**Kick-off: compact double-acting air cylinder, 40 mm bore, 30 mm stroke**

Packaging plants need a short cylinder to clamp, lift and push on machines that they run and repair themselves. Their fitters must be able to open it with common hand tools, change the seals and put it back. We expect to sell 5,000 a year at a middle price.

**Work**
- 530 N of useful push at 6 bar; supply 1 to 10 bar, filtered air.
- 38 kg lifted along the axis at 6 bar.
- Up to 500 mm/s with light loads.
- At 6 bar it must stop 3 kg at 500 mm/s, or 38 kg at 150 mm/s, in any position and without outside shock absorbers.
- The machine guides the load, but misalignment can put 40 N sideways on the rod tip.
- -20 to 80 °C.

**Room**
- Cross-section within 70 x 70 mm.
- At most 85 mm over the end faces, and 115 mm to the rod tip when retracted.
- At most 750 g.

**What it must fit**
- Either end takes four M6 screws on a 42 mm square. Four M5 bolts must also pass right through on the same square.
- A 6 mm locating pin, standing 3 mm, enters the middle of the rear face.
- Male rod end M10 x 1.25, 22 mm long, to ISO 4395.
- Two G1/8 ports on one side.
- The plants' own magnetic switches slide into T-slots 5.6 mm wide at the mouth, 7.2 mm inside and 4.5 mm deep. We need these on the other three sides. The switches trip at 3 mT and must sense both ends of the stroke.

We have CNC lathes and mills, grinding, honing, welding, presses and an assembly bench. Our suppliers cover castings, forgings, extrusions, mouldings, fasteners, seals, heat treatment and plating.

## Design

The bore settles the force. At 6 bar a 40 mm piston gives 1,257 mm² x 0.6 MPa = 754 N going out. The 530 N of work is 70% of that, and 224 N remains for friction and acceleration. A 12 mm rod leaves 1,144 mm² for the return, or 686 N. At 10 bar the thrust is 1,257 N. Lifting 38 kg takes 373 N.

**Four corners, two jobs**

The hard part is the mounting pattern. A 42 mm square puts each hole 29.7 mm from the axis, in the only thick metal beside a 40 mm bore. The screws that hold the cylinder together want the same place.

Separate cap screws lose. The outer sensor slot ends 10.6 mm from the centreline and an M6 mounting thread would begin at 18 mm. That leaves 7.4 mm, so even an M4 head, 7 mm across, would have 0.2 mm of metal a side. Long tie rods outside a plain tube would take the corners too, and the tube would offer no slots.

So the cap screws are hollow. Each is M10 x 1 outside and M6 inside, with a 5.2 mm hole right through for an M5 bolt. A 10 mm hexagon key turns it. Eight of them hold two caps onto a barrel.

I also consider a one-piece body with a single cover. It saves four screws and an O-ring. But the bore is blind, so the hone cannot run out at the bottom, and the rear buffer seat has to be cut almost 50 mm down. An open barrel is honed straight through and can be opened from either end.

The screws are tightened to 25 N m, about 25 / (0.2 x 0.010) = 12.5 kN each. The thinnest section, between the M10 root and the M6 thread, is 32 mm², so it carries 390 MPa. Class 10.9 steel yields at 940 MPa. Air at 10 bar on the 47 mm seal circle pulls with 1.7 kN, shared by four screws. Each screw enters the barrel by 15.5 mm, in threads tapped 18 mm deep.

**Body**

The barrel is extruded 6063-T6, 60 mm square, because the die gives the six T-slots and the port band for nothing. Between slot and bore the wall is 5.8 mm; 10 bar puts about 1 x 20 / 5.8 = 3.45 MPa in it. At the thinnest place outside the seal, 0.9 mm between O-ring groove and screw hole, it is 1 x 23.5 / 0.9 = 26 MPa; 6063-T6 yields at 170 MPa. The caps are turned and milled from a solid 6061-T6 section of the same outline, so slots and band run on over the full length. All three are anodised. 

A screw head needs a 14.8 mm counterbore, which would leave a 1.2 mm skin at the rounded corner. I turn the corners back to a 72 mm circle instead, which opens the counterbores sideways.

Each cap has a 39.95 mm spigot that centres it in the bore. An O-ring of 1.5 mm cord lies in a 1.2 mm deep groove in the barrel's end face. It is squeezed along the axis by 20% and passes no edge.

The rear port feeds the pocket that houses the piston nut. The front one has no such pocket, so its 4 mm passage meets a 3.5 mm hole that opens between bush and buffer. At 500 mm/s the air there moves at 1,144 x 0.5 / 9.6 = 60 m/s, well below choking.

**Rod, piston and side load**

The rod is tempered 420 stainless, ground to 11.97 mm. It runs in a bought PTFE-lined bush 8 mm long. With the rod out, the tip is 68 mm ahead of the bush's centre, so 40 N makes 2,720 N mm. The bush alone would take that on its edges, with about 2,720 / 7.4 = 370 N on each. I add an acetal guide ring on the piston, 13.25 mm behind the bush's centre. It takes 205 N (2.1 MPa) and the bush 245 N (2.8 MPa). The ring has 0.03 mm of play a side. The rod would need 0.054 mm there to cock in the bush, so at these sizes the ring bears first. At the worst of H8 and f8 the ring has 0.05 mm and the rod needs only 0.029 mm, so the bush's edges bear first. The piston's metal stands 0.3 mm off the bore and needs no coating.

The piston is two turned 6061-T6 pieces, 13.5 mm long together. They shut in a ring magnet and form the grooves for two lip seals. An M8 nut at 9.5 N m clamps them against the rod's shoulder with about 5.9 kN.

For the magnet, bonded neodymium is easier to handle, but I estimate less than 3 mT in the slots at 80 °C, which fails. Sintered N35H of the same 30 x 20 x 4 mm should give about 5.6 mT hot.

**Stopping in less than a millimetre**

The 38 kg load at 150 mm/s carries 0.43 J, and 3 kg at 500 mm/s carries 0.39 J with the piston and rod. Adjustable air cushions would need a plunger, seal and needle at each end, with under 5 mm of spare length an end. I use a moulded polyurethane buffer in each cap, with six pads standing 0.8 mm above the metal. Gaps between the pads let air reach the piston face at the start of a stroke.

I estimate 5.2 kN/mm for the buffer. The worst case is a load hanging below an extending rod, with 754 + 373 = 1,127 N pushing on: 2,600x² = 430 + 1,127x gives x = 0.68 mm and 3.5 kN. Less the air's thrust, the rod then pulls on its nut with 2.8 kN, and the 5.9 kN clamp stays closed at room temperature. At -20 °C the buffer stiffens and the piston shrinks more than the rod, so the clamp there must be worked out before release. If a buffer does bottom, the piston's 1.5 mm flange is thicker than the cap's recess is deep (1.3 mm), so the spigot does not reach the seals.

**Assembly and repair**

The bush is pressed into the front cap from inside, and the wiper seal snaps in from the front. Buffers snap into both caps. The piston is built up on the rod and enters the barrel from the rear. Then come the front O-ring, cap and screws, the same at the rear, and the lock nut last. Threadlocker is a medium grade that a spanner undoes. For repair a fitter needs a 10 mm key, a 17 mm spanner for the lock nut, a 13 mm one for the piston nut and a 10 mm one for the rod's flats. Those flats stay outside the wiper with the rod in. There are no cables; hoses, valve and throttles belong to the machine.

**Against the brief**

- Room: met. 60 x 62.5 mm of 70 x 70, 75.5 mm of 85 over the faces, 104 mm of 115 to the tip.
- Mass: met by estimate. The nominal 610 g looks light; barrel 230, caps 200, screws 110 and the rest 130 make 670 g of the 750 g. To be weighed.
- 530 N and 38 kg at 6 bar: met on theoretical thrust; friction to be measured.
- 10 bar: met by the stresses above. Starting at 1 bar: to be tested.
- 500 mm/s, and -20 to 80 °C: to be tested.
- Stops: 0.68 mm of the 0.8 mm by estimate at room temperature, to be tested. Pads a fifth softer would touch metal, and polyurethane can soften more by 80 °C: they must stand higher or be of a steadier grade. At 10 bar the same hanging load would squeeze the pads about 0.83 mm and touch metal, on a ring only 0.2 mm wide. Heavy loads at high pressure must be throttled further.
- 40 N side load: not shown at full extension. The ring bears first at nominal sizes but not at the worst, so it needs less play in the bore, or the rod more in the bush; wear to be tested.
- Mounting, ports and rod end: met (42 mm square, two G1/8, M10 x 1.25 x 22 mm). The 5.2 mm core that passes an M5 bolt is slightly wide for M6, so I give the thread 12.8 mm of length.
- Locating pin: met, with a hole 4 mm deep.
- Switches: slots met (5.6, 7.2 and 4.5 mm); field to be measured.
- Repair with hand tools: met for seals and buffers. A worn bush needs a press.
- Middle price: not costed; due before release.

One more trade-off: no dowels clock the caps. Clearance round the screws lets a loose cap turn 0.5° each way, so the fitter holds the flat sides flush while tightening.

design.py (build123d, millimetres) builds the pieces and their assembly, and ends with product, the parts list, where each made piece names the folder of its shop programs. Its other words: bodies: what moves as one, the first standing still; joins: how the copies of a body hold; joints: a tree, each at 0 in the pose drawn; flexible: thin and springy; stops: copies that meet at the end of a range; order: each copy with the way it comes from, and how far; show: about six seconds of the product at work; comes_out: pulls right out; yearly: how many are made in a year; spec: the ratings, loads, sizes and flows of such a product; drives: what moves each axis; tools: tool points with their payload.

FILE: design.py
"""Double-acting compact air cylinder, 40 bore x 30 stroke, with a male rod end, elastic buffers and a magnet piston.

Every piece is built along its own Z, with the port band toward +Y. Caps are measured from their outer face,
the rod from its tip, and the piston from its front face.
"""
import math

from build123d import *


BORE = 40  # H8, honed to Ra 0.4
STROKE = 30
LENGTH = 45.5 + STROKE  # over the caps
CAP_T = 14.5
BARREL_L = LENGTH - 2 * CAP_T
EDGE = 0.3  # edge break and small lead-in
SEAM = 0.2  # edge break on the barrel's ends
LEAD_ANGLE = 30  # lead-ins that a seal or the bush passes
BORE_LEAD = 1  # opens 0.3 a side wider than the piston seals' lips
DRILL_POINT, JIG_DRILL_POINT = 140, 118

# Extruded section of the barrel and the caps
WIDTH = 60
CORNER_R = 10
BAND_W = 29
BAND_FOOT = 31.4
BAND_H = 2.5
BAND_R = 0.8  # blends at the band's top and foot
TOP = WIDTH / 2 + BAND_H
SLOT_W = 7.2
SLOT_DEPTH = 4.5
SLOT_MOUTH = 5.6
SLOT_LIP = 1
SLOT_PITCH = 14
DIE_R = 0.3

# Flange screws and their seats
SCREW_PITCH = 42
HEAD_D = 14
HEAD_H = 7.2
HEAD_R = 0.5
SOCKET_AF = 10.1  # twelve-point, with the ISO 4762 play for a 10 mm hexagon key
SOCKET_DEPTH = 4
SOCKET_MOUTH, SOCKET_CONE = 12, 120
FUNNEL_D, FUNNEL_FLOOR_D = 9.4, 7.2  # cone from the socket's floor to a flat ring round the mounting thread
FUNNEL_DEPTH = 5.2
MOUNT_D, MOUNT_P = 6, 1  # M6 mounting thread
MOUNT_DEPTH = 18
THROUGH_D = 5.2  # passes an M5 through bolt
SCREW_D, SCREW_P = 10, 1  # M10 x 1
SCREW_L = 22
SCREW_THREAD_L = 18
SCREW_TIP = 0.8
SHANK_D = SCREW_D - 0.65 * SCREW_P  # the size that the thread is rolled from
CLEAR_D = 10.5
COUNTERBORE_D = 14.8
COUNTERBORE_DEPTH = 8
COUNTERBORE_CHAMFER = 0.8
RELIEF_D = 72  # the corners are turned back to this, which opens the counterbores
RELIEF_DEPTH = 7
OPENING_W = 10  # between the two blunt tips beside each screw head
BARREL_TAP_DEPTH = 18

# Ports, G1/8 to ISO 228, and air passages
PORT_D, PORT_P = 9.728, 0.907
PORT_AT = 8
PORT_MOUTH = 10.4
PORT_THREAD_L = 8
PORT_DRILL, PORT_DRILL_L = 8.8, 10
PASSAGE_D = 4
FEED_D, FEED_AT = 3.5, 10  # from the front passage into the chamber

# O-rings. Each cap presses one into a groove in the barrel's end face, and the air holds it against the outer wall.
CORD = 1.5
GLAND_DEPTH, GLAND_W = 1.2, 2.1  # 20% squeeze, 70% fill
CAP_RING_D = 44
FACE_GROOVE_OD = CAP_RING_D + 2 * CORD
FACE_GROOVE_ID = FACE_GROOVE_OD - 2 * GLAND_W

# Inner side of both caps
SPIGOT_D = BORE - 0.05
SPIGOT_L = 2
CAP_L = CAP_T + SPIGOT_L
RECESS_D, RECESS_AT = 35.6, 15.2  # takes the piston's end flange, and lets the buffer give 0.8
SEAT_D, SEAT_AT = 33, 13.5  # buffer seat
SEAT_LEAD = 0.5  # opens wider than the buffer's rim
UNDERCUT_D, UNDERCUT_W = 34, 1

# Front cap: wiper seal and bush
MOUTH_D = 14.6
MOUTH_L, MOUTH_LEAD = 1, 0.4
WIPER_D, WIPER_L = 16, 4  # pushed in from the front, it snaps 0.7 a side behind the mouth
WIPER_NOSE_D, WIPER_NOSE_L = 14.8, 1.2  # cone that starts it in the mouth's lead-in
WIPER_GROOVE_TO = WIPER_L + 0.2
THROAT_D = 12.5
BUSH_D, BUSH_L = 14, 8  # ISO 3547 wrapped bush in an H7 seat
BUSH_PRESS = 0.04
BUSH_LEAD = 0.6
BUSH_AT = SEAT_AT - BUSH_L

# Rear cap
POCKET_D, POCKET_AT = 18, 5.5  # takes the piston nut
REAR_PASSAGE_TO = POCKET_D / 2 - 1
CENTRING_D, CENTRING_DEPTH = 6, 4  # H9

# Buffers
BUFFER_ID, BUFFER_T = 24, 2.5
BUFFER_RIM_D, BUFFER_RIM_T = UNDERCUT_D - 0.2, UNDERCUT_W - 0.2
BUFFER_PAD_D = SEAT_D - 0.4
BUFFER_PADS, BUFFER_GAP, BUFFER_GAP_DEPTH = 6, 3, 1
BUFFER_DRAFT = 5
STOP_AT = SEAT_AT + BUFFER_T

# Piston
PISTON_L = LENGTH - STROKE - 2 * STOP_AT  # with its cover
LAND_D = BORE - 0.6  # backs the seals' heels; the guide ring keeps it off the bore
FLANGE_D, FLANGE_T = 35, 1.5  # thicker than the cap's recess is deep, so that the seals never reach a spigot
CUP_ID, CUP_L = 32, 3  # lip seals
CUP_GROOVE_W = CUP_L + 0.2
LAND_FROM = FLANGE_T + CUP_GROOVE_W
LAND_TO = PISTON_L - LAND_FROM
GUIDE_GROOVE_D, GUIDE_GROOVE_W = 36.9, 2.5  # for a stock guide ring of the 2.5 x 1.55 section
GUIDE_FROM = (PISTON_L - GUIDE_GROOVE_W) / 2
GUIDE_TO = GUIDE_FROM + GUIDE_GROOVE_W
GUIDE_D, GUIDE_W = BORE - 0.06, GUIDE_GROOVE_W - 0.1
GUIDE_GAP, GUIDE_SCARF = 1.5, 45  # the ring's slanted joint
LIP_PRESS = 0.25  # each sealing lip is drawn so far into what it seals on
MAGNET_OD, MAGNET_ID, MAGNET_T = 30, 20, 4  # about 6 mT in the sensor slots
MAGNET_AT = 4.5
MAGNET_PLAY, MAGNET_END_PLAY = 0.3, 0.2
COVER_GAP = 0.1  # under the cover's flange, so that only its hub is clamped
MAGNET_SEAT_D = MAGNET_OD + MAGNET_PLAY
PISTON_BODY_L = PISTON_L - FLANGE_T - COVER_GAP
HUB_D, HUB_L = MAGNET_ID - MAGNET_PLAY, MAGNET_T + MAGNET_END_PLAY
COVER_L = PISTON_L - MAGNET_AT

# Rod
ROD_D = 12
ROD_GROUND_D = ROD_D - 0.03  # f8
ROD_OUT = 6.5  # shoulder ahead of the front face, rod in
END_D, END_P, END_L = 10, 1.25, 22  # M10 x 1.25, ISO 4395 rod end
END_RELIEF_D = 8.2
THREAD_RELIEF_W = 2.5
THREAD_CHAMFER = 0.9
ROD_LEAD = 1
FLATS_AF, FLATS_L = 10, 5
RAMP_AF = 11.2  # from here a ramp lifts the wiper's lips out of the flats when the cap is fitted
STUB_D, STUB_P, STUB_L = 8, 1.25, 22.8  # M8
STUB_SEAT_D = STUB_D - 0.04
STUB_RELIEF_D = 6.3
PISTON_Y = STOP_AT + STROKE
TIP_Y = -ROD_OUT - END_L
SHOULDER_AT = PISTON_Y - TIP_Y
ROD_L = SHOULDER_AT + STUB_L

# Nuts and washer
LOCK_NUT_AF, LOCK_NUT_T = 17, 5  # DIN 439 M10 x 1.25
LOCK_NUT_GAP, LOCK_NUT_TURN = 3, 22
LOCK_NUT_R = 1.5  # its cold-formed corners
NUT_AF, NUT_T = 13, 6.8  # ISO 4032 M8
WASHER_ID, WASHER_OD, WASHER_T = 8.4, 16, 1.6  # ISO 7089 M8

# Ratings
RATED_BAR, MOST_BAR = 6, 10
PISTON_AREA = math.pi * BORE**2 / 4
THRUST = round(PISTON_AREA * RATED_BAR / 10)
MOST_THRUST = round(PISTON_AREA * MOST_BAR / 10)

ON_BASE = (Align.CENTER, Align.CENTER, Align.MIN)


def rise(length, angle=LEAD_ANGLE):
    """How far a slope of that length and angle stands off the axis."""
    return length * math.tan(math.radians(angle))


def half_section(*corners):
    """Half of a round piece's section, from its corners as (diameter, z)."""
    with BuildSketch(Plane.XZ) as section:
        with BuildLine():
            Polyline(*[(d / 2, z) for d, z in corners], close=True)
        make_face()
    return section.sketch


def drilling(d, depth, point=DRILL_POINT):
    """Corners of a drilled hole with its point, from z = 0 inward."""
    return [(d, depth), (0, depth + rise(d / 2, 90 - point / 2))]


def rims(part, *circles):
    """The circular edges at these (diameter, z)."""
    return [edge for edge in part.edges().filter_by(GeomType.CIRCLE)
            if any(abs(2 * edge.radius - d) < 1e-3 and abs(edge.arc_center.Z - z) < 1e-3 for d, z in circles)]


def outline():
    """The rounded square with its port band."""
    with BuildSketch() as section:
        RectangleRounded(WIDTH, WIDTH, CORNER_R)
        Polygon((-BAND_FOOT / 2, WIDTH / 2), (BAND_FOOT / 2, WIDTH / 2), (BAND_W / 2, TOP), (-BAND_W / 2, TOP), align=None)
        fillet(section.vertices().filter_by_position(Axis.X, -BAND_FOOT / 2 - BAND_R, BAND_FOOT / 2 + BAND_R), BAND_R)
    return section.sketch


def sensor_slots():
    """Two T-slots each in the left, lower and right side."""
    with BuildSketch() as pair:
        with GridLocations(0, SLOT_PITCH, 1, 2):
            with Locations((-SLOT_DEPTH, 0)):
                RectangleRounded(SLOT_DEPTH - SLOT_LIP, SLOT_W, DIE_R, align=(Align.MIN, Align.CENTER))
            Rectangle(SLOT_DEPTH, SLOT_MOUTH)
        lips = [v for v in pair.vertices() if abs(v.X + SLOT_LIP) < 1e-3 and abs(abs(abs(v.Y) - SLOT_PITCH / 2) - SLOT_MOUTH / 2) < 1e-3]
        fillet(lips, DIE_R)
    with BuildSketch() as slots:
        with PolarLocations(WIDTH / 2, 3, start_angle=180, angular_range=270):
            add(pair.sketch)
    return slots.sketch


def screw_places():
    return GridLocations(SCREW_PITCH, SCREW_PITCH, 2, 2)


def make_barrel():
    mouth = BORE + 2 * rise(BORE_LEAD)
    with BuildPart() as barrel:
        extrude(outline(), BARREL_L)
        chamfer(barrel.edges().filter_by(Plane.XY), SEAM)
        extrude(sensor_slots(), BARREL_L, mode=Mode.SUBTRACT)
        revolve(half_section((0, 0), (mouth, 0), (BORE, BORE_LEAD), (BORE, BARREL_L - BORE_LEAD), (mouth, BARREL_L), (0, BARREL_L)),
                Axis.Z, mode=Mode.SUBTRACT)

        # O-ring grooves in both end faces
        with BuildSketch(Plane.XY, Plane.XY.offset(BARREL_L - GLAND_DEPTH)):
            Circle(FACE_GROOVE_OD / 2)
            Circle(FACE_GROOVE_ID / 2, mode=Mode.SUBTRACT)
        extrude(amount=GLAND_DEPTH, mode=Mode.SUBTRACT)

        # Screw holes, tapped from both ends
        with screw_places():
            Hole((SCREW_D - SCREW_P) / 2)
        with Locations(-Plane.XY, Plane.XY.offset(BARREL_L)), screw_places():
            CounterSinkHole(SCREW_D / 2, SCREW_D / 2 + EDGE, BARREL_TAP_DEPTH, 90)
    return barrel.part


def cap_body(passage_to):
    """What both caps share. The air passage ends at passage_to from the axis."""
    port_plane = Plane((0, TOP, PORT_AT), x_dir=(1, 0, 0), z_dir=(0, -1, 0))
    with BuildPart() as cap:
        extrude(outline(), CAP_T)
        chamfer(cap.edges().group_by(Axis.Z)[0], EDGE)
        extrude(sensor_slots(), CAP_T, mode=Mode.SUBTRACT)

        # Spigot that centres the cap in the bore
        with Locations((0, 0, CAP_T)):
            Cylinder(SPIGOT_D / 2, SPIGOT_L, align=ON_BASE)

        # Recess for the piston, and the buffer's undercut seat
        revolve(half_section((0, SEAT_AT), (UNDERCUT_D, SEAT_AT), (UNDERCUT_D, SEAT_AT + UNDERCUT_W), (SEAT_D, SEAT_AT + UNDERCUT_W),
                             (SEAT_D, RECESS_AT), (RECESS_D, RECESS_AT), (RECESS_D, CAP_L), (0, CAP_L)), Axis.Z, mode=Mode.SUBTRACT)
        chamfer(rims(cap, (SPIGOT_D, CAP_L)), EDGE)
        chamfer(rims(cap, (SEAT_D, RECESS_AT)), SEAT_LEAD)

        # Screw seats, opened at the corners
        with Locations(-Plane.XY), screw_places():
            Hole(CLEAR_D / 2)
            CounterSinkHole(COUNTERBORE_D / 2, COUNTERBORE_D / 2 + COUNTERBORE_CHAMFER, COUNTERBORE_DEPTH, 90)
        with BuildSketch():
            Circle(WIDTH)
            Circle(RELIEF_D / 2, mode=Mode.SUBTRACT)
            with PolarLocations(RELIEF_D / 2, 4, start_angle=45):
                Rectangle(OPENING_W / 2, OPENING_W)
        extrude(amount=RELIEF_DEPTH, mode=Mode.SUBTRACT)

        # Port and air passage
        cone = rise((PORT_DRILL - PASSAGE_D) / 2, 90 - DRILL_POINT / 2)
        port = half_section((0, 0), (PORT_MOUTH, 0), (PORT_D, (PORT_MOUTH - PORT_D) / 2), (PORT_D, PORT_THREAD_L), (PORT_DRILL, PORT_THREAD_L),
                            (PORT_DRILL, PORT_DRILL_L), (PASSAGE_D, PORT_DRILL_L + cone), *drilling(PASSAGE_D, TOP - passage_to))
        revolve(port_plane * port, Axis(port_plane.origin, port_plane.z_dir), mode=Mode.SUBTRACT)
    return cap.part


def make_front_cap():
    feed_plane = Plane((0, FEED_AT, SEAT_AT), x_dir=(0, 1, 0), z_dir=(0, 0, -1))
    with BuildPart() as cap:
        add(cap_body(FEED_AT))

        # Mouth with its lead-in, wiper groove, throat and bush seat
        revolve(half_section((0, 0), (MOUTH_D + 2 * rise(MOUTH_LEAD), 0), (MOUTH_D, MOUTH_LEAD), (MOUTH_D, MOUTH_L),
                             (WIPER_D, MOUTH_L), (WIPER_D, WIPER_GROOVE_TO),
                             (THROAT_D, WIPER_GROOVE_TO), (THROAT_D, BUSH_AT), (BUSH_D, BUSH_AT), (BUSH_D, SEAT_AT - BUSH_LEAD),
                             (BUSH_D + 2 * rise(BUSH_LEAD), SEAT_AT), (0, SEAT_AT)), Axis.Z, mode=Mode.SUBTRACT)

        # Feed hole between the bush and the buffer
        feed = half_section((0, 0), (FEED_D, 0), *drilling(FEED_D, SEAT_AT - PORT_AT, JIG_DRILL_POINT))
        revolve(feed_plane * feed, Axis(feed_plane.origin, feed_plane.z_dir), mode=Mode.SUBTRACT)
    return cap.part


def make_rear_cap():
    with BuildPart() as cap:
        add(cap_body(REAR_PASSAGE_TO))
        with Locations((0, 0, SEAT_AT)):
            Hole(POCKET_D / 2, SEAT_AT - POCKET_AT)
        with Locations(-Plane.XY):
            Hole(CENTRING_D / 2, CENTRING_DEPTH)
        chamfer(rims(cap, (POCKET_D, SEAT_AT), (CENTRING_D, 0)), EDGE)
    return cap.part


def socket_section():
    """Two hexagons, 30 degrees apart."""
    with BuildSketch() as socket:
        for turn in (0, 30):
            RegularPolygon(SOCKET_AF / 2, 6, major_radius=False, rotation=turn)
    return socket.sketch


def make_flange_screw():
    """Hollow screw: the head stands on z = 0 and the shank points to -Z."""
    thread_end = SCREW_THREAD_L - SCREW_L
    with BuildPart() as screw:
        revolve(half_section((0, -SCREW_L), (SCREW_D, -SCREW_L), (SCREW_D, thread_end), (SHANK_D, thread_end), (SHANK_D, 0),
                             (HEAD_D, 0), (HEAD_D, HEAD_H), (0, HEAD_H)), Axis.Z)
        fillet(rims(screw, (HEAD_D, HEAD_H)), HEAD_R)
        chamfer(rims(screw, (SCREW_D, -SCREW_L)), SCREW_TIP)
        extrude(Plane.XY.offset(HEAD_H) * socket_section(), -SOCKET_DEPTH, mode=Mode.SUBTRACT)
        with Locations((0, 0, HEAD_H)):
            CounterSinkHole(FUNNEL_D / 2, SOCKET_MOUTH / 2, SOCKET_DEPTH, SOCKET_CONE)
        revolve(half_section((0, HEAD_H - SOCKET_DEPTH), (FUNNEL_D, HEAD_H - SOCKET_DEPTH),
                             (FUNNEL_FLOOR_D, HEAD_H - FUNNEL_DEPTH), (MOUNT_D, HEAD_H - FUNNEL_DEPTH),
                             (MOUNT_D, HEAD_H - MOUNT_DEPTH), (THROUGH_D, HEAD_H - MOUNT_DEPTH), (THROUGH_D, -SCREW_L), (0, -SCREW_L)),
                Axis.Z, mode=Mode.SUBTRACT)
    return screw.part


def make_piston_rod():
    end_relief = END_L - THREAD_RELIEF_W
    stub_thread = SHOULDER_AT + PISTON_L
    stub_relief = stub_thread - THREAD_RELIEF_W
    flats_end, ramp_top = END_L + FLATS_L, RAMP_AF + 2 * rise(ROD_LEAD)
    with BuildPart() as rod:
        revolve(half_section((0, 0), (END_D, 0), (END_D, end_relief), (END_RELIEF_D, end_relief), (END_RELIEF_D, END_L),
                             (ROD_GROUND_D - 2 * rise(ROD_LEAD), END_L), (ROD_GROUND_D, END_L + ROD_LEAD), (ROD_GROUND_D, SHOULDER_AT),
                             (STUB_SEAT_D, SHOULDER_AT), (STUB_SEAT_D, stub_relief), (STUB_RELIEF_D, stub_relief),
                             (STUB_RELIEF_D, stub_thread), (STUB_D, stub_thread), (STUB_D, ROD_L), (0, ROD_L)), Axis.Z)
        chamfer(rims(rod, (END_D, 0), (STUB_D, ROD_L)), THREAD_CHAMFER)

        # Spanner flats with their ramps
        flat = half_section((FLATS_AF, END_L), (FLATS_AF, flats_end), (RAMP_AF, flats_end), (ramp_top, flats_end + ROD_LEAD), (ramp_top, END_L))
        for turn in (0, 180):
            extrude(Rot(0, 0, turn) * flat, ROD_D / 2, both=True, mode=Mode.SUBTRACT)
    return rod.part


def make_piston():
    with BuildPart() as piston:
        # Flange, front seal groove, land with the guide ring's groove, rear seal seat
        revolve(half_section((0, 0), (FLANGE_D, 0), (FLANGE_D, FLANGE_T), (CUP_ID, FLANGE_T), (CUP_ID, LAND_FROM), (LAND_D, LAND_FROM),
                             (LAND_D, GUIDE_FROM), (GUIDE_GROOVE_D, GUIDE_FROM), (GUIDE_GROOVE_D, GUIDE_TO), (LAND_D, GUIDE_TO),
                             (LAND_D, LAND_TO), (CUP_ID, LAND_TO), (CUP_ID, PISTON_BODY_L), (0, PISTON_BODY_L)), Axis.Z)

        # Magnet seat, O-ring gland and the hole for the rod
        with Locations((0, 0, MAGNET_AT)):
            Cylinder(MAGNET_SEAT_D / 2, PISTON_L, align=ON_BASE, mode=Mode.SUBTRACT)
            CounterBoreHole(STUB_D / 2, STUB_D / 2 + GLAND_DEPTH, GLAND_W)
        chamfer(rims(piston, (FLANGE_D, 0), (STUB_D, 0), (CUP_ID, PISTON_BODY_L), (STUB_D + 2 * GLAND_DEPTH, MAGNET_AT)), EDGE)
    return piston.part


def make_piston_cover():
    """Hub, pilot and flange; the hub stands on z = 0."""
    with BuildPart() as cover:
        revolve(half_section((0, 0), (HUB_D, 0), (HUB_D, HUB_L), (MAGNET_OD, HUB_L), (MAGNET_OD, COVER_L - FLANGE_T),
                             (FLANGE_D, COVER_L - FLANGE_T), (FLANGE_D, COVER_L), (0, COVER_L)), Axis.Z)
        Hole(STUB_D / 2)
        chamfer(rims(cover, (HUB_D, 0), (STUB_D, 0), (MAGNET_OD, HUB_L), (FLANGE_D, COVER_L), (STUB_D, COVER_L)), EDGE)
    return cover.part


def make_buffer():
    """A rim that snaps into the cap, and pads with air gaps between them."""
    pad_h = BUFFER_T - BUFFER_RIM_T
    with BuildPart() as buffer:
        revolve(half_section((BUFFER_ID, 0), (BUFFER_RIM_D, 0), (BUFFER_RIM_D - 2 * rise(BUFFER_RIM_T, BUFFER_DRAFT), BUFFER_RIM_T),
                             (BUFFER_PAD_D, BUFFER_RIM_T), (BUFFER_PAD_D - 2 * rise(pad_h, BUFFER_DRAFT), BUFFER_T),
                             (BUFFER_ID + 2 * rise(BUFFER_T, BUFFER_DRAFT), BUFFER_T)), Axis.Z)
        with BuildSketch(Plane.XY.offset(BUFFER_T - BUFFER_GAP_DEPTH)):
            with PolarLocations(BUFFER_PAD_D / 2, BUFFER_PADS):
                Rectangle(BUFFER_PAD_D / 2, BUFFER_GAP)
        extrude(amount=BUFFER_GAP_DEPTH, taper=-BUFFER_DRAFT, mode=Mode.SUBTRACT)
    return buffer.part


def make_wiper_seal():
    """Wiping lip at z = 0, pressure lips toward +Z."""
    lip, hold = ROD_GROUND_D - 2 * LIP_PRESS, WIPER_D + 2 * LIP_PRESS
    middle = (ROD_D + WIPER_D) / 2
    with BuildPart() as seal:
        revolve(half_section((lip, 0), (ROD_D + 1, 0), (MOUTH_D, EDGE), (MOUTH_D, MOUTH_L), (WIPER_D, MOUTH_L),
                             (hold, WIPER_L - WIPER_NOSE_L), (WIPER_NOSE_D, WIPER_L), (middle + 0.3, WIPER_L),
                             (middle + 0.3, WIPER_L - 1.7), (middle - 0.3, WIPER_L - 1.7), (middle - 1, WIPER_L),
                             (ROD_D + 0.4, WIPER_L), (lip, WIPER_L - 0.5), (ROD_D + 0.4, MOUTH_L + 0.5)), Axis.Z)
    return seal.part


def make_piston_seal():
    """Heel at z = 0, lips toward +Z."""
    lip, hold = BORE + 2 * LIP_PRESS, CUP_ID - 2 * LIP_PRESS
    middle = (BORE + CUP_ID) / 2
    with BuildPart() as seal:
        revolve(half_section((CUP_ID, 0), (BORE - 0.6, 0), (lip, CUP_L - 0.5), (BORE - 0.4, CUP_L), (middle + 2, CUP_L),
                             (middle + 0.6, CUP_L / 2), (middle - 0.6, CUP_L / 2), (middle - 1.4, CUP_L), (CUP_ID + 0.4, CUP_L),
                             (hold, CUP_L - 0.5)), Axis.Z)
    return seal.part


def make_ring(outer, inner, thickness):
    with BuildPart() as ring:
        Cylinder(outer / 2, thickness, align=ON_BASE)
        Hole(inner / 2)
    return ring.part


def make_guide_ring():
    """Split ring that springs over the piston's land. With the rod bush it takes side load."""
    with BuildPart() as ring:
        add(make_ring(GUIDE_D, GUIDE_GROOVE_D, GUIDE_W))
        with Locations((GUIDE_D / 2, 0, GUIDE_W / 2)):
            Box(GUIDE_D / 2, GUIDE_GAP, 4 * GUIDE_W, rotation=(GUIDE_SCARF, 0, 0), mode=Mode.SUBTRACT)
    return ring.part


def make_rod_bush():
    # Drawn without the butt joint of its strip
    outer = BUSH_D + BUSH_PRESS
    with BuildPart() as bush:
        add(make_ring(outer, ROD_D, BUSH_L))
        chamfer(bush.edges().filter_by(GeomType.CIRCLE), EDGE)
    return bush.part


def make_o_ring(inner):
    with BuildPart() as ring:
        Torus((inner + CORD) / 2, CORD / 2)
    return ring.part


def make_nut(thread, across_flats, thickness, corner_r=0):
    over = 1.2 * across_flats
    bevel = rise((over - across_flats) / 2) + 0.1
    face = 0.96 * across_flats
    with BuildPart() as nut:
        with BuildSketch() as hexagon:
            RegularPolygon(across_flats / 2, 6, major_radius=False)
            if corner_r:
                fillet(hexagon.vertices(), corner_r)
        extrude(amount=thickness)
        revolve(half_section((0, 0), (face, 0), (over, bevel), (over, thickness - bevel), (face, thickness), (0, thickness)),
                Axis.Z, mode=Mode.INTERSECT)
        Hole(thread / 2)
        chamfer(rims(nut, (thread, 0), (thread, thickness)), 0.04 * thread)
    return nut.part


AXIS_Z = WIDTH / 2
CORNERS = [(x * SCREW_PITCH / 2, y * SCREW_PITCH / 2) for x, y in ((1, 1), (-1, 1), (-1, -1), (1, -1))]


def rearward(y, x=0, z=0):
    """At y, with the piece's +Z toward the rear and its +Y up."""
    return Location((x, y, AXIS_Z + z), (90, 180, 0))


def forward(y, x=0, z=0, turn=0):
    """At y, with the piece's +Z toward the rod's tip and its +Y up."""
    return Location((x, y, AXIS_Z + z), (90, 0, turn))


if __name__ == "__main__":
    flange_screw, buffer, piston_seal, cap_ring = make_flange_screw(), make_buffer(), make_piston_seal(), make_o_ring(CAP_RING_D)
    assembly = Compound(children=[
        rearward(CAP_T) * make_barrel(),  # Barrel-1
        rearward(0) * make_front_cap(),  # Front cap-1
        forward(LENGTH) * make_rear_cap(),  # Rear cap-1
        *[forward(COUNTERBORE_DEPTH, x, z) * flange_screw for x, z in CORNERS],  # Flange screw
        *[rearward(LENGTH - COUNTERBORE_DEPTH, x, z) * flange_screw for x, z in CORNERS],  # Flange screw
        rearward(0) * make_wiper_seal(),  # Wiper seal-1
        rearward(BUSH_AT) * make_rod_bush(),  # Rod bush-1
        rearward(SEAT_AT) * buffer,  # Buffer-1
        forward(LENGTH - SEAT_AT) * buffer,  # Buffer-2
        rearward(CAP_T + GLAND_DEPTH / 2) * cap_ring,  # Cap O-ring-1
        forward(LENGTH - CAP_T - GLAND_DEPTH / 2) * cap_ring,  # Cap O-ring-2
        rearward(TIP_Y) * make_piston_rod(),  # Piston rod-1
        rearward(PISTON_Y) * make_piston(),  # Piston-1
        forward(PISTON_Y + LAND_FROM) * piston_seal,  # Piston seal-1
        rearward(PISTON_Y + LAND_TO) * piston_seal,  # Piston seal-2
        rearward(PISTON_Y + (PISTON_L - GUIDE_W) / 2) * make_guide_ring(),  # Guide ring-1
        rearward(PISTON_Y + MAGNET_AT - GLAND_W / 2) * make_o_ring(STUB_D),  # Piston O-ring-1
        rearward(PISTON_Y + MAGNET_AT) * make_ring(MAGNET_OD, MAGNET_ID, MAGNET_T),  # Magnet-1
        rearward(PISTON_Y + MAGNET_AT) * make_piston_cover(),  # Piston cover-1
        rearward(PISTON_Y + PISTON_L) * make_ring(WASHER_OD, WASHER_ID, WASHER_T),  # Washer-1
        rearward(PISTON_Y + PISTON_L + WASHER_T) * make_nut(STUB_D, NUT_AF, NUT_T),  # Piston nut-1
        forward(-ROD_OUT - LOCK_NUT_GAP, turn=-LOCK_NUT_TURN) * make_nut(END_D, LOCK_NUT_AF, LOCK_NUT_T, LOCK_NUT_R),  # Lock nut-1
    ])


def thread(male, d, pitch, start, end):
    return {"male": male, "d": d, "pitch": pitch, "from": start, "to": end}


PORT_THREAD = thread(False, PORT_D, PORT_P, [0, TOP, PORT_AT], [0, TOP - PORT_THREAD_L, PORT_AT])
FRONT, REAR = [0, -1, 0], [0, 1, 0]
ANODISED = "anodised aluminium"

# Supply: compressed air, 1 to 10 bar, from the user's 5/2 valve. The unit holds no wires, boards or switches.
product = {
    "name": "Compact pneumatic cylinder, 40 bore x 30 stroke",
    "yearly": 5000,
    "pieces": {
        "Barrel": {"folder": "barrel", "material": "aluminium 6063-T6", "finish": ANODISED,
                   "threads": [thread(False, SCREW_D, SCREW_P, [x, y, z], [x, y, to]) for x, y in CORNERS
                               for z, to in ((0, BARREL_TAP_DEPTH), (BARREL_L, BARREL_L - BARREL_TAP_DEPTH))]},
        "Front cap": {"folder": "front_cap", "material": "aluminium 6061-T6", "finish": ANODISED, "threads": [PORT_THREAD]},
        "Rear cap": {"folder": "rear_cap", "material": "aluminium 6061-T6", "finish": ANODISED, "threads": [PORT_THREAD]},
        "Flange screw": {"folder": "flange_screw", "material": "bolt steel 23MnB4", "finish": "zinc steel",
                         "threads": [thread(True, SCREW_D, SCREW_P, [0, 0, -SCREW_L], [0, 0, SCREW_THREAD_L - SCREW_L]),
                                     thread(False, MOUNT_D, MOUNT_P, [0, 0, HEAD_H - FUNNEL_DEPTH], [0, 0, HEAD_H - MOUNT_DEPTH])]},
        # The rod's bar is bought hardened and tempered, X20Cr13 +QT800 with 600 MPa yield; named by its grade alone
        "Piston rod": {"folder": "piston_rod", "material": "stainless steel 420", "finish": "stainless steel",
                       "threads": [thread(True, END_D, END_P, [0, 0, 0], [0, 0, END_L - THREAD_RELIEF_W]),
                                   thread(True, STUB_D, STUB_P, [0, 0, ROD_L], [0, 0, SHOULDER_AT + PISTON_L])]},
        "Piston": {"folder": "piston", "material": "aluminium 6061-T6", "finish": "aluminium"},
        "Piston cover": {"folder": "piston_cover", "material": "aluminium 6061-T6", "finish": "aluminium"},
        "Buffer": {"folder": "buffer", "material": "TPU", "finish": "black rubber"},  # 95 Shore A
        "Wiper seal": {"bought": "pneumatic rod wiper seal 12 x 16 x 4, polyurethane u-cup, 16 bar", "material": "TPU",
                       "finish": "#5a2f2a rubber", "grams": 0.5},
        "Piston seal": {"bought": "pneumatic piston lip seal 32 x 40 x 3, polyurethane u-cup, 16 bar", "material": "TPU",
                        "finish": "#c08a30 rubber", "grams": 1.3},
        "Guide ring": {"bought": "pneumatic piston guide ring 40 x 36.9 x 2.5, scarf-cut acetal", "material": "acetal (POM)",
                       "finish": "white plastic", "grams": 0.6, "flexible": True},
        "Rod bush": {"bought": "wrapped composite bush 12 x 14 x 8", "material": "mild steel strip with sintered bronze and PTFE lining",
                     "finish": "tin-plated steel", "grams": 2.4},
        "Magnet": {"bought": "sintered ring magnet 30 x 20 x 4, magnetised along, neodymium N35H, nickel plated", "material": "magnet NdFeB",
                   "finish": "nickel", "grams": 11.8},
        "Cap O-ring": {"bought": "ORING 44x1.5", "material": "rubber NBR"},
        "Piston O-ring": {"bought": "ORING 8x1.5", "material": "rubber NBR"},
        "Washer": {"bought": "ISO7089 M8"},
        "Piston nut": {"bought": "ISO4032 M8"},
        "Lock nut": {"bought": "thin hexagon nut DIN 439 M10x1.25", "material": "steel", "finish": "zinc steel", "grams": 7,
                     "threads": [thread(False, END_D, END_P, [0, 0, 0], [0, 0, LOCK_NUT_T])]},
    },
    "bodies": {
        "housing": ["Barrel-1", "Front cap-1", "Rear cap-1"],
        "rod": ["Piston rod-1", "Piston-1", "Piston seal-1", "Piston seal-2", "Guide ring-1", "Piston O-ring-1", "Magnet-1",
                "Piston cover-1", "Washer-1", "Piston nut-1"],
        "lock nut": ["Lock nut-1"],
    },
    "joins": [
        ["Rod bush-1", "Front cap-1", "press"],
        ["Wiper seal-1", "Front cap-1", "snap"],
        ["Guide ring-1", "Piston-1", "snap"],
        ["Buffer-1", "Front cap-1", "snap"],
        ["Buffer-2", "Rear cap-1", "snap"],
        # Threads carry the load, and a medium threadlocker that a spanner undoes locks them; listed as glue
        ["Piston nut-1", "Piston rod-1", "glue"],  # 9.5 N m
        *[[f"Flange screw-{n}", "Barrel-1", "glue"] for n in range(1, 9)],  # 25 N m
    ],
    "joints": [
        # Air drives the slide; the rod is free to turn against the friction of its seals.
        {"name": "stroke", "type": "turn-slide", "on": "housing", "moves": "rod", "at": [0, BUSH_AT + BUSH_L / 2, AXIS_Z],
         "axis": FRONT, "range": [0, STROKE]},
        # The lock nut is loose on its thread as shipped. It runs from the rod's shoulder off the tip; in use it is jammed against the user's fitting.
        {"name": "lock nut", "type": "screw", "on": "rod", "moves": "lock nut", "at": [0, -ROD_OUT - LOCK_NUT_GAP, AXIS_Z], "axis": FRONT,
         "pitch": END_P, "range": [-360 * LOCK_NUT_GAP / END_P, 360 * (END_L - LOCK_NUT_GAP + 1) / END_P], "comes_out": True},
    ],
    "stops": [{"joint": "stroke.slide", "at": 0, "between": ["Piston cover-1", "Buffer-2"]},
              {"joint": "stroke.slide", "at": STROKE, "between": ["Piston-1", "Buffer-1"]}],
    # Rated and peak are the theoretical thrusts going out at 6 and 10 bar; coming in they are 686 and 1144 N
    "drives": [{"joint": "stroke.slide", "by": ["Barrel-1", "Piston-1"], "rated": THRUST, "peak": MOST_THRUST, "speed": 500, "brake": False}],
    "tools": [{"on": "Piston rod-1", "at": [0, TIP_Y, AXIS_Z], "payload_kg": 38}],
    "order": [
        {"group": "piston", "steps": [
            {"put": ["Piston-1"]},
            {"put": ["Guide ring-1"], "from": REAR, "travel": 15},
            {"put": ["Piston seal-1"], "from": FRONT, "travel": 15},
            {"put": ["Piston seal-2"], "from": REAR, "travel": 15},
            {"put": ["Piston rod-1"], "from": FRONT, "travel": 35},
            {"put": ["Piston O-ring-1"], "from": REAR, "travel": 30},
            {"put": ["Magnet-1"], "from": REAR, "travel": 30},
            {"put": ["Piston cover-1"], "from": REAR, "travel": 30},
            {"put": ["Washer-1"], "from": REAR, "travel": 20},
            {"put": ["Piston nut-1"], "from": REAR, "travel": 20}]},
        {"group": "front end", "steps": [
            {"put": ["Front cap-1"]},
            {"put": ["Rod bush-1"], "from": REAR, "travel": 20},
            {"put": ["Wiper seal-1"], "from": FRONT, "travel": 15},
            {"put": ["Buffer-1"], "from": REAR, "travel": 15}]},
        {"group": "rear end", "steps": [
            {"put": ["Rear cap-1"]},
            {"put": ["Buffer-2"], "from": FRONT, "travel": 15}]},
        {"put": ["Barrel-1"]},
        {"put": ["@piston"], "from": REAR, "travel": 100},
        # Grease holds each O-ring in its groove. Each cap is clocked by its flat sides, held flush with the barrel's while it is screwed tight.
        {"put": ["Cap O-ring-1"], "from": FRONT, "travel": 60},
        {"put": ["@front end"], "from": FRONT, "travel": 60},
        {"put": [f"Flange screw-{n}" for n in (1, 2, 3, 4)], "from": FRONT, "travel": 40},
        {"put": ["Cap O-ring-2"], "from": REAR, "travel": 30},
        {"put": ["@rear end"], "from": REAR, "travel": 30},
        {"put": [f"Flange screw-{n}" for n in (5, 6, 7, 8)], "from": REAR, "travel": 40},
        {"put": ["Lock nut-1"], "from": FRONT, "travel": 30},
    ],
    "show": [
        {"move": {"stroke.slide": STROKE}, "seconds": 1.5},
        {"move": {"stroke.slide": 0}, "seconds": 1},
        {"move": {"stroke.slide": STROKE}, "seconds": 0.7},
        {"move": {"stroke.turn": 180}, "seconds": 1.1},
        {"move": {"stroke.turn": 0}, "seconds": 1},
        {"move": {"stroke.slide": 0}, "seconds": 0.7},
    ],
    "spec": {
        "size": [WIDTH, LENGTH - TIP_Y, WIDTH + BAND_H],
        "grams": 610,
        "mates": [["Front cap-1", "G1/8"], ["Rear cap-1", "G1/8"], ["Piston rod-1", "M10x1.25"], ["Flange screw-1", "M6"],
                  ["Front cap-1", "holes 42"], ["Rear cap-1", "holes 42"]],
        "work": [{"drive": "stroke.slide", "by": "fluid", "out": "stroke.slide", "travel": STROKE, "newtons": 530, "rated": THRUST}],
        "loads": [{"in": "Barrel-1", "bar": MOST_BAR},
                  {"on": "Piston rod-1", "newtons": MOST_THRUST, "way": REAR, "at": [0, TIP_Y, AXIS_Z]}],
        "flows": [
            {"of": "air", "bar": MOST_BAR, "in": [0, PORT_AT, AXIS_Z + TOP - 2], "out": [0, STOP_AT, AXIS_Z + FEED_AT], "bore": 3},
            {"of": "air", "bar": MOST_BAR, "in": [0, LENGTH - PORT_AT, AXIS_Z + TOP - 2], "out": [0, LENGTH - STOP_AT + 1, AXIS_Z + FEED_AT],
             "bore": 3},
        ],
    },
}
